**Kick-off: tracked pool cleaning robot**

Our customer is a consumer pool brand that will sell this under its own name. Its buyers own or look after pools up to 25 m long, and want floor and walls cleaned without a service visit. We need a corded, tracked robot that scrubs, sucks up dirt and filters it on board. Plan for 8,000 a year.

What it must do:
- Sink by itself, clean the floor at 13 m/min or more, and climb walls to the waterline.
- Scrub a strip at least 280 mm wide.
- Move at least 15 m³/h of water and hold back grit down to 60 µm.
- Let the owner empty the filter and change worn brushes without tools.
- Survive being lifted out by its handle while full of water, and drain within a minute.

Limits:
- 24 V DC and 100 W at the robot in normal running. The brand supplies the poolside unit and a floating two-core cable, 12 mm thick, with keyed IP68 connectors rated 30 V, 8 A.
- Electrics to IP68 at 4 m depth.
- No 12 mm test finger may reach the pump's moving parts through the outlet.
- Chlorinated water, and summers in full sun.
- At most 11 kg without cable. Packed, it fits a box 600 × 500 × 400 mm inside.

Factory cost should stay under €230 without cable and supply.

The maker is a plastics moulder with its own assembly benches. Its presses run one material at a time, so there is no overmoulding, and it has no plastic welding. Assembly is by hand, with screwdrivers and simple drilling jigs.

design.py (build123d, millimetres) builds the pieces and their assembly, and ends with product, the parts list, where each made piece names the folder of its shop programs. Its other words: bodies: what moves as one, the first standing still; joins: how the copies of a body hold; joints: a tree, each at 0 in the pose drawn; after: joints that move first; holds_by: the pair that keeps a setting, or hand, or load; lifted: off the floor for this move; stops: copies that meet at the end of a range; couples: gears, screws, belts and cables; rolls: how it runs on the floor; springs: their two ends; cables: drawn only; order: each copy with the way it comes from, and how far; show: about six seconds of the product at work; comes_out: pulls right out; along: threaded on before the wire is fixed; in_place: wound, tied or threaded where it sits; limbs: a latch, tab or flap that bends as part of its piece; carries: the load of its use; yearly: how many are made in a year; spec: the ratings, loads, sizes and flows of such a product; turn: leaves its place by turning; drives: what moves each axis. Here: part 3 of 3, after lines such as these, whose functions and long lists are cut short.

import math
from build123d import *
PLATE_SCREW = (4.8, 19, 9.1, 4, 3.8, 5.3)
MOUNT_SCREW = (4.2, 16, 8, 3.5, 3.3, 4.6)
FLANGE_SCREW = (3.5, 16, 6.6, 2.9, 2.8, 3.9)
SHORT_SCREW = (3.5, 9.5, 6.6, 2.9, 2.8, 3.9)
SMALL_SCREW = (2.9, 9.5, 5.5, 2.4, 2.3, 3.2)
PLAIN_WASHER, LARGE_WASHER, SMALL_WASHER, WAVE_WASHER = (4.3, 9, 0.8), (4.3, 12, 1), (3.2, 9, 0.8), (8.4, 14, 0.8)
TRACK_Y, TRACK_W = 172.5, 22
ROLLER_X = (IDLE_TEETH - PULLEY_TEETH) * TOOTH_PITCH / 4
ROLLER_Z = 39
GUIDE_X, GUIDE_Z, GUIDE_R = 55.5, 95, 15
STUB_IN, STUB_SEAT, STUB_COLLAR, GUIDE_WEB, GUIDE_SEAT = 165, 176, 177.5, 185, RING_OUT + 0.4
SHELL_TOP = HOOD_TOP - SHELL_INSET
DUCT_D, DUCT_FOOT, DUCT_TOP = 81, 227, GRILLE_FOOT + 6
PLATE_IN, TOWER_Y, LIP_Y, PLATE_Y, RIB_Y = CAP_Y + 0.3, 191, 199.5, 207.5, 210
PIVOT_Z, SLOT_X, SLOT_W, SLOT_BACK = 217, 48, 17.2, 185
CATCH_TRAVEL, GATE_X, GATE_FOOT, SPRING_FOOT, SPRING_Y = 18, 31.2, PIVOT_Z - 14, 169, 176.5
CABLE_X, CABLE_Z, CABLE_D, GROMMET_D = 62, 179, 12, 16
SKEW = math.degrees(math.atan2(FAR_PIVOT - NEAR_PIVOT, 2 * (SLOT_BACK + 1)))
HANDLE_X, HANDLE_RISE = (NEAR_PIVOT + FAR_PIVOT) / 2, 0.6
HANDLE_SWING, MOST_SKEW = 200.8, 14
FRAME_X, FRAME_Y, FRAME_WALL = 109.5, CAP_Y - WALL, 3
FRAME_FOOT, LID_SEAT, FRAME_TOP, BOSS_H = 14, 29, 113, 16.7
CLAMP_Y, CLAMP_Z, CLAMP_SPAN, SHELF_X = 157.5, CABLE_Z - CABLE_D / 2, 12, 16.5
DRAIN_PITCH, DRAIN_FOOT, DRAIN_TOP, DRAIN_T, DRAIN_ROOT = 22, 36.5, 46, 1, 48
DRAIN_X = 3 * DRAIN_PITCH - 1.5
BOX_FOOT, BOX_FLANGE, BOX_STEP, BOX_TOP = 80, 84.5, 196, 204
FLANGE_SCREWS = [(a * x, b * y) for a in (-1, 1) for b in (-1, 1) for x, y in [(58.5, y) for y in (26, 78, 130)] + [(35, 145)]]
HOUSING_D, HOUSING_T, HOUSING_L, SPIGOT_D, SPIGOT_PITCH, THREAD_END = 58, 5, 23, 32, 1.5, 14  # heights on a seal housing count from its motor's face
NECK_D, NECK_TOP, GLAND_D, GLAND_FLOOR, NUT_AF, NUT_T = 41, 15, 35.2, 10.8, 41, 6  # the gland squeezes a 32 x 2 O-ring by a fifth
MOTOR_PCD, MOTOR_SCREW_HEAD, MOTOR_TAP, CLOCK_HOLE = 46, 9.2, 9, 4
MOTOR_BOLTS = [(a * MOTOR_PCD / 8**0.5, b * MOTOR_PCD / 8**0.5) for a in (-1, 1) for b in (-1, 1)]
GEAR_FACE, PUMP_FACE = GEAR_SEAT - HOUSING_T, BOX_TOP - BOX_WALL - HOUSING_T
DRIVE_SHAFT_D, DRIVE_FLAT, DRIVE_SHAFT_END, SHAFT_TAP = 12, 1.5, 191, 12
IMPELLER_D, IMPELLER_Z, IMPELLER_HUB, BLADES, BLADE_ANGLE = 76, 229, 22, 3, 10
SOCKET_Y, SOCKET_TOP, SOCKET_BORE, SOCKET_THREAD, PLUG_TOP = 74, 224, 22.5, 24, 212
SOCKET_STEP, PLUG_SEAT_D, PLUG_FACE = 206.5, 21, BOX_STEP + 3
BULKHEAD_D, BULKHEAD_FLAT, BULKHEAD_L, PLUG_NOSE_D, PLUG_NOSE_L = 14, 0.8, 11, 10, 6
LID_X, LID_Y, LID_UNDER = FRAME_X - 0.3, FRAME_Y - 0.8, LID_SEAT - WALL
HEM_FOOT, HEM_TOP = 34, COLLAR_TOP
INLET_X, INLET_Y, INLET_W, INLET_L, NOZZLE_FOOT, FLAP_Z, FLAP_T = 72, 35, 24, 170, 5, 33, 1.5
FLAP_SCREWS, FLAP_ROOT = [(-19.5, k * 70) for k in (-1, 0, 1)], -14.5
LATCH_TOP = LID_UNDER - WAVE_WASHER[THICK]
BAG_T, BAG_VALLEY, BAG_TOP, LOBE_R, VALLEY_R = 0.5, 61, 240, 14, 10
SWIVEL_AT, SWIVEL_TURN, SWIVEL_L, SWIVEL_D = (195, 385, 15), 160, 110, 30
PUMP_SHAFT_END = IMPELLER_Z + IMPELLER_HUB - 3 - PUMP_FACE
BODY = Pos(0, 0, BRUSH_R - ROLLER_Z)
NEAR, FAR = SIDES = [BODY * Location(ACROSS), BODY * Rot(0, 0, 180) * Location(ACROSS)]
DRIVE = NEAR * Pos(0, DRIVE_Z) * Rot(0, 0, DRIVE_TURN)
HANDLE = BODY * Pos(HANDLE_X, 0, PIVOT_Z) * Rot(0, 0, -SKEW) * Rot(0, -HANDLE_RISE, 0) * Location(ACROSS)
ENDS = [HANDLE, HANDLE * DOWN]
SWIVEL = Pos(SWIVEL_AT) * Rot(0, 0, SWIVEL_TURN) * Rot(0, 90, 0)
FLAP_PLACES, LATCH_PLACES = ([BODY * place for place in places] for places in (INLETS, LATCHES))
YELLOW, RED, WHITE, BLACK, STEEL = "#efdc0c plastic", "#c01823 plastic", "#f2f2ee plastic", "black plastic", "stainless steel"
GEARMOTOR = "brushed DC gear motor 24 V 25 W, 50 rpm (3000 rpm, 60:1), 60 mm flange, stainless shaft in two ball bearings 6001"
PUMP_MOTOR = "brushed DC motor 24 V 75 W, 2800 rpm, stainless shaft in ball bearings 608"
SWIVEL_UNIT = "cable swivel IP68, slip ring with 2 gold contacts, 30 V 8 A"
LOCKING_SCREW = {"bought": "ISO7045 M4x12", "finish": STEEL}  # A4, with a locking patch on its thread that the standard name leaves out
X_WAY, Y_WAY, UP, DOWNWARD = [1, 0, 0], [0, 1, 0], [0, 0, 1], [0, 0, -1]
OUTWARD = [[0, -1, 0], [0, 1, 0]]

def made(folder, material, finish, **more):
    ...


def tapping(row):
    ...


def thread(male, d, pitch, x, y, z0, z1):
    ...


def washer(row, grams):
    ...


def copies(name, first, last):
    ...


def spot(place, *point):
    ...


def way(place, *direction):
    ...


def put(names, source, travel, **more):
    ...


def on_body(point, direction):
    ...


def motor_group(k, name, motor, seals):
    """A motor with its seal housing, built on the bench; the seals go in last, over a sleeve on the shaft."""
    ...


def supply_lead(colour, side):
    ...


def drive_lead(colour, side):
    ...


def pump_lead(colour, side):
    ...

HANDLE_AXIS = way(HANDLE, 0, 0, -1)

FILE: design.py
HANDLE_OUT = [way(end, 0, 0, 1) for end in ENDS]
CATCHES_DOWN = {"near catch": CATCH_TRAVEL, "far catch": CATCH_TRAVEL}
PLATES = ["Drive side plate", "Cable side plate"]
MOTOR_THREADS = [thread(False, 4, 0.7, x, y, 0, -MOTOR_TAP) for x, y in MOTOR_BOLTS]
SWIVEL_WAY = way(SWIVEL, 0, 0, 1)
LID_PIECES = ["Bottom lid-1", "Hem band-1", *copies("Bag cloth", 1, 2), *copies("Bag end", 1, 2), *copies("Bag hoop", 1, 2), *copies("Inlet flap", 1, 2), *copies("Flap washer", 1, 6),
              *copies("Flap screw", 1, 6), *copies("Wave washer", 1, 2), *copies("Latch washer", 1, 2), *copies("Latch screw", 1, 2)]

product = {
    "name": "Tracked pool cleaning robot",
    "yearly": 8000,
    "pieces": {
        "Frame": made("frame", "ABS", "#1c4668 plastic"),
        "Shell": made("shell", "ASA", YELLOW),
        "Grille": made("grille", "ASA", YELLOW),
        "Duct": made("duct", "ASA", YELLOW),
        "Drive cap": made("drive_cap", "ASA", RED),
        "Cable cap": made("cable_cap", "ASA", RED),
        "Drive side plate": made("drive_plate", "ASA", YELLOW),
        "Cable side plate": made("cable_plate", "ASA", YELLOW),
        "Trim float": made("trim_float", "foam", WHITE),  # all foam is closed-cell
        "Front float": made("front_float", "foam", WHITE),
        "Rear float": made("rear_float", "foam", WHITE),
        "Catch": made("catch", "acetal (POM)", RED),
        "Catch spring": made("catch_spring", "stainless steel 316", STEEL),
        "Pivot slider": made("slider", "acetal (POM)", YELLOW),
        "Handle arm": made("arm", "ASA", YELLOW),
        "Grip": made("grip", "ASA", RED),
        "Float cap": made("float_cap", "ASA", YELLOW),
        "Float core": made("float_core", "foam", WHITE),
        "Roller tube": made("roller_tube", "PVC", WHITE),
        "Brush": made("brush", "TPE", "#e8170c plastic"),
        "Roller pulley": made("roller_pulley", "acetal (POM)", WHITE),
        "Flange bush": made("flange_bush", "acetal (POM)", WHITE),
        "Drive pulley": made("drive_pulley", "acetal (POM)", WHITE),
        "Guide roller": made("guide_roller", "acetal (POM)", WHITE),
        "Stub axle": made("stub_axle", "stainless steel 316", STEEL),
        "Roller axle": made("roller_axle", "stainless steel 316", STEEL),
        "Drive track": made("drive_track", "TPU", "#b3b9b9 plastic"),
        "Idle track": made("idle_track", "TPU", "#b3b9b9 plastic"),
        "Motor box": made("motor_box", "PP-GF30", BLACK, threads=[thread(False, SOCKET_THREAD, 1.5, 0, SOCKET_Y, SOCKET_TOP, PLUG_TOP - 2)]),
        "Seal housing": made("seal_housing", "aluminium 6061-T6", "aluminium", threads=[thread(True, SPIGOT_D, SPIGOT_PITCH, 0, 0, HOUSING_L, THREAD_END)]),
        "Box lid": made("box_lid", "PP-GF30", BLACK),
        "Impeller": made("impeller", "PP-GF30", "#e9d9a0 plastic"),
        "Control board": made("board", "FR4", "green"),
        "Cable clamp": made("cable_clamp", "acetal (POM)", YELLOW),
        "Motor guard": made("guard", "PP", "#d5d9dc plastic"),
        "Bottom lid": made("bottom_lid", "ABS", "#d5d9dc plastic"),
        "Latch": made("latch", "acetal (POM)", YELLOW),
        "Inlet flap": made("flap", "rubber EPDM", "black rubber"),
        "Drain flap": made("drain_flap", "rubber EPDM", "black rubber"),
        "Bag hoop": made("hoop", "stainless steel 316", STEEL),
        "Bag cloth": made("bag_cloth", "felt", "white"),  # polyester, 50 micron
        "Bag end": made("bag_end", "felt", "white"),
        "Hem band": {"bought": "elastic band 10 x 3, endless", "material": "rubber EPDM", "finish": "white", "grams": 33},
        "Gearmotor": {"bought": GEARMOTOR, "material": "steel", "finish": "aluminium", "grams": 1300, "threads": MOTOR_THREADS},
        "Gearmotor shaft": {"bought": GEARMOTOR, "material": "stainless steel 316", "finish": STEEL, "grams": 77,
                            "threads": [thread(False, 4, 0.7, 0, 0, DRIVE_SHAFT_END - GEAR_FACE, DRIVE_SHAFT_END - GEAR_FACE - SHAFT_TAP)]},
        "Pump motor": {"bought": PUMP_MOTOR, "material": "steel", "finish": "blackened steel", "grams": 1450, "threads": MOTOR_THREADS},
        "Pump shaft": {"bought": PUMP_MOTOR, "material": "stainless steel 316", "finish": STEEL, "grams": 59, "threads": [thread(False, 4, 0.7, 0, 0, PUMP_SHAFT_END, PUMP_SHAFT_END - SHAFT_TAP)]},
        "Drive seal": {"bought": "lip seal DIN 3760 12x22x7 NBR, stainless spring", "material": "rubber NBR", "finish": "black rubber", "grams": 4},
        "Pump seal": {"bought": "lip seal DIN 3760 8x22x7 NBR, stainless spring", "material": "rubber NBR", "finish": "black rubber", "grams": 4},
        "Housing O-ring": {"bought": "ORING 32x2", "material": "rubber NBR"},
        "Housing nut": {"bought": "lock nut M32x1.5, 41 across flats, anodised", "material": "aluminium 6061-T6", "finish": "aluminium", "grams": 11,
                        "threads": [thread(False, SPIGOT_D, SPIGOT_PITCH, 0, 0, 0, NUT_T)]},
        "Cable socket": {"bought": "keyed 2-pin bulkhead socket IP68, M14x1, 30 V 8 A, with two leads", "material": "PA6", "finish": BLACK, "grams": 6,
                         "threads": [thread(True, BULKHEAD_D, 1, 0, 0, BOX_STEP - PLUG_FACE - BULKHEAD_L, BOX_STEP - PLUG_FACE - 1)]},
        "Socket O-ring": {"bought": "ORING 15x1.5", "material": "rubber NBR"},
        "Socket nut": {"bought": "lock nut M14x1, 17 across flats", "material": "brass C360", "finish": "brass", "grams": 2.5, "threads": [thread(False, BULKHEAD_D, 1, 0, 0, 0, 3)]},
        "Lid O-ring": {"bought": "O-ring 230 x 3 NBR", "material": "rubber NBR", "finish": "black rubber", "grams": 6},
        "Plug O-ring": {"bought": "ORING 17.5x2", "material": "rubber NBR"},
        "Cable plug": {"bought": "keyed, sealed 2-pin plug IP68, 30 V 8 A, moulded on the cable", "material": "PVC", "finish": BLACK, "grams": 14},
        "Plug nut": {"bought": "plug retaining nut M24x1.5", "material": "acetal (POM)", "finish": WHITE, "grams": 8, "threads": [thread(True, SOCKET_THREAD, 1.5, 0, 0, SOCKET_TOP - PLUG_TOP, 0)]},
        "Grommet": {"bought": "cable grommet 12 x 16 EPDM", "material": "rubber EPDM", "finish": "black rubber", "grams": 2},
        "Swivel body": {"bought": SWIVEL_UNIT, "material": "acetal (POM)", "finish": WHITE, "grams": 45},
        "Swivel rotor": {"bought": SWIVEL_UNIT, "material": "acetal (POM)", "finish": WHITE, "grams": 25},
        "Desiccant pouch": {"bought": "silica gel pouch 20 g", "material": "fabric", "finish": "#c79a5e paint", "grams": 20},
        "Plate screw": tapping(PLATE_SCREW),
        "Pivot screw": tapping(MOUNT_SCREW),
        "Mount screw": tapping(MOUNT_SCREW),
        "Flange screw": tapping(FLANGE_SCREW),
        "Clamp screw": tapping(FLANGE_SCREW),
        "Guard screw": tapping(SHORT_SCREW),
        "Latch screw": tapping(SHORT_SCREW),
        "Board screw": tapping(SMALL_SCREW),
        "Flap screw": tapping(SMALL_SCREW),
        "Catch screw": tapping(SMALL_SCREW),
        "Motor screw": {"bought": "ISO10642 M4x12", "finish": STEEL},
        "Pulley screw": LOCKING_SCREW,
        "Impeller screw": LOCKING_SCREW,
        "Pivot washer": {"bought": "ISO7089 M4", "finish": STEEL},
        "Flap washer": washer(SMALL_WASHER, 0.3),
        "Catch washer": washer(SMALL_WASHER, 0.3),
        "Latch washer": washer(LARGE_WASHER, 0.8),
        "Pulley washer": washer(LARGE_WASHER, 0.8),
        "Wave washer": {"bought": "wave washer 8.4 x 14 x 0.35, 1.6 high, 40 N at its fitted 0.8", "material": "stainless steel 316", "finish": STEEL, "grams": 0.3},
    },
    "bodies": {
        "frame": ["Frame-1"],
        "drive pulley": ["Gearmotor shaft-1", "Drive pulley-1", "Pulley washer-1", "Pulley screw-1"],
        "front roller": ["Roller tube-1", *copies("Brush", 1, 2), *copies("Roller pulley", 1, 2), *copies("Flange bush", 1, 2)],
        "rear roller": ["Roller tube-2", *copies("Brush", 3, 4), *copies("Roller pulley", 3, 4), *copies("Flange bush", 3, 4)],
        "front guide": ["Guide roller-1"],
        "rear guide": ["Guide roller-2"],
        "impeller": ["Pump shaft-1", "Impeller-1", "Impeller screw-1"],
        "pivots": [*copies("Pivot slider", 1, 2), *copies("Pivot washer", 1, 2), *copies("Pivot screw", 1, 2)],
        "handle": ["Grip-1", *copies("Handle arm", 1, 2), *copies("Float cap", 1, 2), *copies("Float core", 1, 2)],
        "near catch": ["Catch-1"],
        "far catch": ["Catch-2"],
        "lid": LID_PIECES,
        "far latch": ["Latch-1"],
        "near latch": ["Latch-2"],
        "swivel": ["Swivel rotor-1"],
    },
    "joins": [
        ["Grille-1", "Duct-1", "glue"],  # all glue is solvent cement, ASA on ASA
        ["Duct-1", "Shell-1", "snap"],
        *[["Grip-1", name, "glue"] for name in copies("Handle arm", 1, 2) + copies("Float cap", 1, 2)],
        *[[name, "Frame-1", "press"] for name in copies("Stub axle", 1, 2)],
        *[[name, "Cable side plate-1", "press"] for name in copies("Roller axle", 1, 2)],
        *[[f"{name} float-1", "Drive side plate-1", "press"] for name in ("Trim", "Front", "Rear")],
        *[[half, f"Roller tube-{k}", "clamp"] for k in (1, 2) for half in copies("Brush", 2 * k - 1, 2 * k)],  # the two halves are drawn tight round it by their closing tabs
        *[[seal, f"Seal housing-{k}", "press"] for k, name in ((1, "Drive seal"), (2, "Pump seal")) for seal in copies(name, 1, 2)],
        *[[name, "Bottom lid-1", "press"] for name in copies("Bag hoop", 1, 2)],
        ["Desiccant pouch-1", "Box lid-1", "press"],  # the soft pouch is only stuffed into its pocket
        ["Bag cloth-1", "Bag cloth-2", "sew"],
        *[[cloth, name, "sew"] for cloth in copies("Bag cloth", 1, 2) for name in ["Hem band-1", *copies("Bag end", 1, 2)]],
        ["Hem band-1", "Bottom lid-1", "clamp"],  # stretched into the lid's groove, where the frame's collar squeezes it all round
    ],
    "joints": [
        {"name": "drive", "type": "hinge", "on": "frame", "moves": "drive pulley", "at": spot(DRIVE, 0, 0, TRACK_Y), "axis": Y_WAY},
        *[{"name": name, "type": "hinge", "on": "frame", "moves": name, "at": spot(NEAR, s * ROLLER_X, ROLLER_Z, 0), "axis": Y_WAY} for s, name in ((-1, "front roller"), (1, "rear roller"))],
        *[{"name": name, "type": "hinge", "on": "frame", "moves": name, "at": spot(NEAR, s * GUIDE_X, GUIDE_Z, GUIDE_WEB), "axis": Y_WAY} for s, name in ((-1, "front guide"), (1, "rear guide"))],
        {"name": "impeller", "type": "hinge", "on": "frame", "moves": "impeller", "at": spot(BODY, 0, 0, IMPELLER_Z), "axis": UP},
        *[{"name": name, "type": "slide", "on": "frame", "moves": name, "at": spot(side, 0, PIVOT_Z, SPRING_Y), "axis": DOWNWARD, "range": [0, CATCH_TRAVEL]}
          for side, name in zip(SIDES, CATCHES_DOWN)],
        {"name": "pivots", "type": "turn-slide", "on": "frame", "moves": "pivots", "at": list(HANDLE.position), "axis": X_WAY, "about": UP,
         "range": {"slide": [-SLOT_X - HANDLE_X, SLOT_X - HANDLE_X], "turn": [SKEW - MOST_SKEW, SKEW + MOST_SKEW]},
         "after": {**CATCHES_DOWN, "handle": 90, "pivots.slide": -HANDLE_X, "pivots.turn": SKEW}, "holds_by": ["Catch-1", "Pivot slider-1"]},
        # the handle swings freely: in the water its floats raise it, on land it falls onto a stop
        {"name": "handle", "type": "hinge", "on": "pivots", "moves": "handle", "at": list(HANDLE.position), "axis": [-v for v in HANDLE_AXIS], "range": [0, HANDLE_SWING], "holds_by": "load"},
        {"name": "lid", "type": "slide", "on": "frame", "moves": "lid", "at": spot(BODY, 0, 0, LID_SEAT), "axis": DOWNWARD, "range": [0, BAG_TOP], "comes_out": True, "lifted": True,
         "after": {"far latch": 90, "near latch": 90}, "holds_by": ["Latch-1", "Frame-1"]},
        *[{"name": name, "type": "hinge", "on": "lid", "moves": name, "at": spot(place, 0, 0, LID_UNDER), "axis": DOWNWARD, "range": [0, 90], "holds_by": [f"Wave washer-{k}", f"Latch-{k}"]}
          for k, place, name in zip((1, 2), LATCH_PLACES, ("far latch", "near latch"))],
        {"name": "swivel", "type": "hinge", "on": "frame", "moves": "swivel", "at": spot(SWIVEL, 0, 0, SWIVEL_L / 2), "axis": SWIVEL_WAY},  # only the cable ties it to the frame
    ],
    "stops": [
        {"joint": "handle", "at": 0, "between": ["Float cap-1", "Drive cap-1"]},
        {"joint": "handle", "at": HANDLE_SWING, "between": ["Grip-1", "Cable side plate-1"]},
        *[{"joint": name, "at": end, "between": [f"Catch-{k}", f"{plate}-1"]} for k, name, plate in zip((1, 2), CATCHES_DOWN, PLATES) for end in (0, CATCH_TRAVEL)],
        *[{"joint": name, "at": end, "between": [f"Latch-{k}", "Bottom lid-1"]} for k, name in ((1, "far latch"), (2, "near latch")) for end in (0, 90)],
    ],
    "couples": [
        {"follows": "front roller", "drive": "drive", "between": ["Roller pulley-1", "Drive pulley-1"], "belt": "Drive track-1"},
        {"follows": "rear roller", "drive": "front roller", "between": ["Roller pulley-4", "Roller pulley-2"], "belt": "Idle track-1"},
        *[{"follows": name, "drive": "drive", "between": [f"Guide roller-{k}", "Drive pulley-1"], "belt": "Drive track-1", "crossed": True} for k, name in ((1, "front guide"), (2, "rear guide"))],
    ],
    "springs": [{"copy": f"Catch spring-{k}", "from": ["frame", spot(side, 0, SPRING_FOOT, SPRING_Y)], "to": [name, spot(side, 0, GATE_FOOT, SPRING_Y)]}
                for k, side, name in zip((1, 2), SIDES, CATCHES_DOWN)],
    "limbs": [{"name": f"flap {k}", "of": f"Inlet flap-{k}", "box": [[FLAP_ROOT, -INLET_L, -1], [INLET_W, INLET_L, FLAP_T + 1]],
               "at": spot(place, FLAP_ROOT, 0, FLAP_Z + FLAP_T / 2), "axis": way(place, 0, -1, 0), "range": [0, 50]} for k, place in zip((1, 2), FLAP_PLACES)]
    + [{"name": f"drain {k}", "of": f"Drain flap-{k}", "box": [[-2 * DRAIN_X, 0, -1], [2 * DRAIN_X, DRAIN_ROOT, DRAIN_T + 1]],
        "at": spot(side, 0, DRAIN_ROOT, FRAME_Y + DRAIN_T / 2), "axis": way(side, -1, 0, 0), "range": [0, 40]} for k, side in zip((1, 2), SIDES)],
    # on an even floor or wall it runs on its brushes; the tracks drive them, and bear on steps, coves and drain covers
    "rolls": {"along": X_WAY, "wheels": [["front roller", *copies("Brush", 1, 2)], ["rear roller", *copies("Brush", 3, 4)]], "driven_by": "front roller"},
    # 50 rpm on the brushes, their fins bent to 96 mm, gives 15 m/min.
    # The impeller, anticlockwise at 2800 rpm, takes 0.18 N m (0.21 with its seals) and lifts 18 m3/h against the 2 kPa of inlets, clean bag and outlet.
    "drives": [
        {"joint": "drive", "by": ["Gearmotor-1", "Gearmotor shaft-1"], "rated": 3.4, "peak": 6, "speed": 300},
        {"joint": "impeller", "by": ["Pump motor-1", "Pump shaft-1"], "rated": 0.25, "peak": 0.5, "speed": 16800},
    ],
    # Supply: the poolside unit (left out; it isolates the mains, and its switch is the stop and cuts both drives) gives 28 V, 24 V 4 A at the robot,
    #   through floating cable, swivel, keyed plug, bulkhead socket and its two leads to J1, behind fuse F1 on the board.
    # 24 V rail: gearmotor 0.7 A at work, 1.4 A rated, from bridge U2 (which limits it to 2.5 A) by J2 and two leads;
    #   pump motor 3.3 A at work, from switch Q1 by J3 and two leads; its pulses are cut to hold it to its rated 3.9 A as it starts and as the bag clogs.
    #   Each pair of leads ends in a keyed, latching plug of its own kind: JST VHR-2N at J1 (10 A), Molex Micro-Fit 43645-0200 at J2 (5 A),
    #   JST VHR-3N with its middle way empty at J3 (10 A). The plugs aren't drawn
    # 5 V rail: regulator U3, 20 mA, for the microcomputer U1.
    # Sensors, all on the board: tilt switches SW1 and SW2, inclined 45 degrees, find walls; shunt R1 shows the pump's current, and that it runs in air;
    #   shunt R2 shows a stalled track; thermistor R11 stops both motors at 70 C. No brake, encoder or fan.
    "cables": [
        {"d": CABLE_D, "finish": "#22707f rubber", "through": [
            on_body((0, SOCKET_Y, PLUG_TOP + 17), UP), on_body((CABLE_X / 2, SOCKET_Y + 18, PLUG_TOP + 55), (0.86, 0.5, 0)), on_body((CABLE_X, SOCKET_Y + 38, CABLE_Z + 42), DOWNWARD),
            on_body((CABLE_X, CLAMP_Y - 6, CABLE_Z), Y_WAY), on_body((CABLE_X, TOWER_Y + 10, CABLE_Z), Y_WAY), on_body((110, 275, 135), (0.7, 0.5, -0.55)),
            on_body((232, 325, 35), (0.35, 0.85, -0.4)), ["frame", list(SWIVEL_AT), SWIVEL_WAY]]},
        {"d": CABLE_D, "finish": "#22707f rubber", "through": [
            ["swivel", spot(SWIVEL, 0, 0, SWIVEL_L), SWIVEL_WAY], ["frame", [14, 464, 7], [-0.8, 0.6, 0]], ["frame", [-54, 514, CABLE_D / 2], [-0.8, 0.6, 0]], ["frame", [-130, 567, CABLE_D / 2], [-0.8, 0.6, 0]]]},
        *[route(colour, side) for route in (supply_lead, drive_lead, pump_lead) for colour, side in (("red", 1), ("black", -1))],
    ],
    "order": [
        put("Frame-1", UP, 50),
        put(copies("Stub axle", 1, 2), OUTWARD[0], 30),
        *[put(f"Drain flap-{k}", OUTWARD[k - 1], 20) for k in (1, 2)],
        {"group": "motor unit", "steps": [
            put("Motor box-1", UP, 50),
            {"group": "socket", "steps": [put("Cable socket-1", UP, 20), put("Socket O-ring-1", DOWNWARD, 20)]},
            put("@socket", UP, 50),
            put("Socket nut-1", DOWNWARD, 130),
            motor_group(1, "traction", ["Gearmotor-1", "Gearmotor shaft-1"], "Drive seal"),
            {"put": ["@traction"], "path": [[0, 62, 0], [0, 0, -90]]},
            motor_group(2, "pump", ["Pump motor-1", "Pump shaft-1"], "Pump seal"),
            put("@pump", DOWNWARD, 180),
            *[put(f"{piece}-{k}", source, 50) for k, source in ((1, OUTWARD[0]), (2, UP)) for piece in ("Housing O-ring", "Housing nut")],
            # the leads of socket and motors are plugged into the board while the box is open
            put("Control board-1", DOWNWARD, 100),
            put(copies("Board screw", 1, 4), DOWNWARD, 110),
            put("Lid O-ring-1", DOWNWARD, 20),
            {"group": "box lid", "steps": [put("Box lid-1", UP, 20), put("Desiccant pouch-1", UP, 20)]},
            put("@box lid", DOWNWARD, 60),
            put(copies("Flange screw", 1, len(FLANGE_SCREWS)), DOWNWARD, 30),
            put("Impeller-1", UP, 30),
            put("Impeller screw-1", UP, 20),
        ]},
        put("@motor unit", UP, 120),
        put(copies("Mount screw", 1, 4), UP, 130),
        # the cable's bare end is threaded out through the nut, later through cap and grommet, and is wired into the swivel last
        {"group": "plug", "steps": [put("Cable plug-1", UP, 20), put("Plug O-ring-1", DOWNWARD, 25)]},
        put("@plug", UP, 50),
        put("Plug nut-1", UP, 40),
        put("Cable clamp-1", UP, 30),
        put(copies("Clamp screw", 1, 2), UP, 30),
        put("Shell-1", UP, 220),
        put("Drive cap-1", OUTWARD[0], 70),
        put("Cable cap-1", OUTWARD[1], 70),
        {"group": "outlet", "steps": [put("Duct-1", UP, 20), put("Grille-1", UP, 30)]},
        put("@outlet", UP, 80),
        *[put(name, OUTWARD[0], 45) for name in ("Drive pulley-1", "Pulley washer-1", "Pulley screw-1")],
        put(copies("Guide roller", 1, 2), OUTWARD[0], 40),
        # the rollers lie in the frame's horns, where the tracks hold them until the axles come
        *[step for k, name, source in ((1, "front roller", [-1, 0, 0]), (2, "rear roller", X_WAY)) for step in (
            {"group": name, "steps": [put(f"Roller tube-{k}", UP, 20), *[put(f"Roller pulley-{2 * k - 1 + side}", OUTWARD[side], 40) for side in (0, 1)]]},
            put(f"@{name}", source, 120))],
        put("Drive track-1", OUTWARD[0], 40),
        put("Idle track-1", OUTWARD[1], 40),
        put([f"Flange bush-{k}" for k in (1, 3)], OUTWARD[0], 40),
        put([f"Flange bush-{k}" for k in (2, 4)], OUTWARD[1], 40),
        *[step for k, name, travel, extras in (
            (2, "Cable side plate", 420, [put(copies("Roller axle", 1, 2), OUTWARD[0], 60), put("Grommet-1", Y_WAY, 20)]),
            (1, "Drive side plate", 70, [put([f"{name} float-1" for name in ("Trim", "Front", "Rear")], Y_WAY, 60)])) for step in (
            {"group": name, "steps": [
                put(f"{name}-1", UP, 20), *extras,
                put(f"Pivot slider-{k}", HANDLE_OUT[2 - k], 60),
                *[put(f"{piece}-{k}", OUTWARD[2 - k], 40) for piece in ("Catch", "Catch washer", "Catch screw", "Catch spring")]]},
            put(f"@{name}", OUTWARD[k - 1], travel),
            put(copies("Plate screw", 4 * k - 3, 4 * k), DOWNWARD, 120))],
        *[{"put": [name], "in_place": "wound"} for name in copies("Brush", 1, 4)],
        {"group": "grip", "steps": [
            put("Grip-1", UP, 20),
            put(copies("Float cap", 1, 2), way(HANDLE, -1, 0, 0), 70),
            *[put(f"Float core-{k}", HANDLE_OUT[k - 1], 100) for k in (1, 2)]]},
        put("@grip", way(HANDLE, 1, 0, 0), 100),
        *[put(f"{piece}-{k}", HANDLE_OUT[k - 1], 40) for piece in ("Handle arm", "Pivot washer", "Pivot screw") for k in (1, 2)],
        put("Motor guard-1", DOWNWARD, 160),
        put(copies("Guard screw", 1, 2), DOWNWARD, 70),
        {"group": "lid", "steps": [
            put("Bottom lid-1", UP, 20),
            *[put(copies(piece, 1, count), UP, 40) for piece, count in (("Inlet flap", 2), ("Flap washer", 6), ("Flap screw", 6), ("Bag hoop", 2))],
            {"group": "bag", "steps": [*[put(cloth, UP, 20) for cloth in copies("Bag cloth", 1, 2)], *[put(f"Bag end-{k}", OUTWARD[k - 1], 20) for k in (1, 2)], put("Hem band-1", DOWNWARD, 20)]},
            put("@bag", UP, BAG_TOP)]},
        put("@lid", DOWNWARD, BAG_TOP),
        put(copies("Wave washer", 1, 2), DOWNWARD, 30),
        *[put(f"Latch-{k}", DOWNWARD, 30, turn={"at": spot(place, 0, 0, LATCH_TOP), "axis": DOWNWARD, "angle": 90}) for k, place in zip((1, 2), LATCH_PLACES)],
        put(copies("Latch washer", 1, 2), DOWNWARD, 30),
        put(copies("Latch screw", 1, 2), DOWNWARD, 30),
        put(["Swivel body-1", "Swivel rotor-1"], UP, 40),
    ],
    "show": [
        {"move": {"handle": 88, "flap 1": 45, "flap 2": 45, "impeller": 720}, "seconds": 1.5},
        {"move": {"drive": -360, "impeller": 2520}, "seconds": 2, "steady": True},
        {"move": {"drive": 0, "impeller": 4320, "handle": 120}, "seconds": 2, "steady": True},
        {"move": {"handle": 0, "flap 1": 0, "flap 2": 0, "impeller": 4680}, "seconds": 1.5},
    ],
    # Lifted out of the pool it holds 18 litres of water until the drains have emptied it: 180 N on the lid, 270 N along the handle's arms.
    "carries": [{"on": ["Bottom lid-1"], "newtons": 180}],
    # Flooded, handle and rollers too, it displaces 9.42 litres, so that its 9.56 kg weigh 1.4 N under water against a jet of 5 N.
    # The three floats of the drive side plate cancel the gearmotor's heel, and those of the handle hold it upright.
    "spec": {"grams": 9400, "volts": 24, "watts": 100, "ip": 68,
             "loads": [{"joint": "drive", "newton_metres": 6}, {"on": "Grip-1", "newtons": 270, "way": way(HANDLE, 1, 0, 0)},
                       {"on": "Flange bush-1", "newtons": 190, "way": X_WAY}, {"on": "Guide roller-1", "newtons": 260, "way": [-0.7, 0, 0.7]},
                       {"on": "Drive pulley-1", "newtons": 220, "way": DOWNWARD}],
             # in at a flap, through the bag's cloth, and out by the duct or, when it is lifted, by a drain
             "flows": [{"of": "water", "bar": 0.02, "in": spot(FLAP_PLACES[0], 0, 0, FRAME_FOOT), "out": spot(BODY, 0, 0, HEM_TOP), "open": {"flap 1": 45}, "shut": {"flap 1": 0}, "bore": 12},
                       {"of": "water", "bar": 0.02, "in": spot(BODY, 25, 0, DUCT_FOOT - 8), "out": spot(BODY, 25, 3, SHELL_TOP), "bore": 8}]},
}
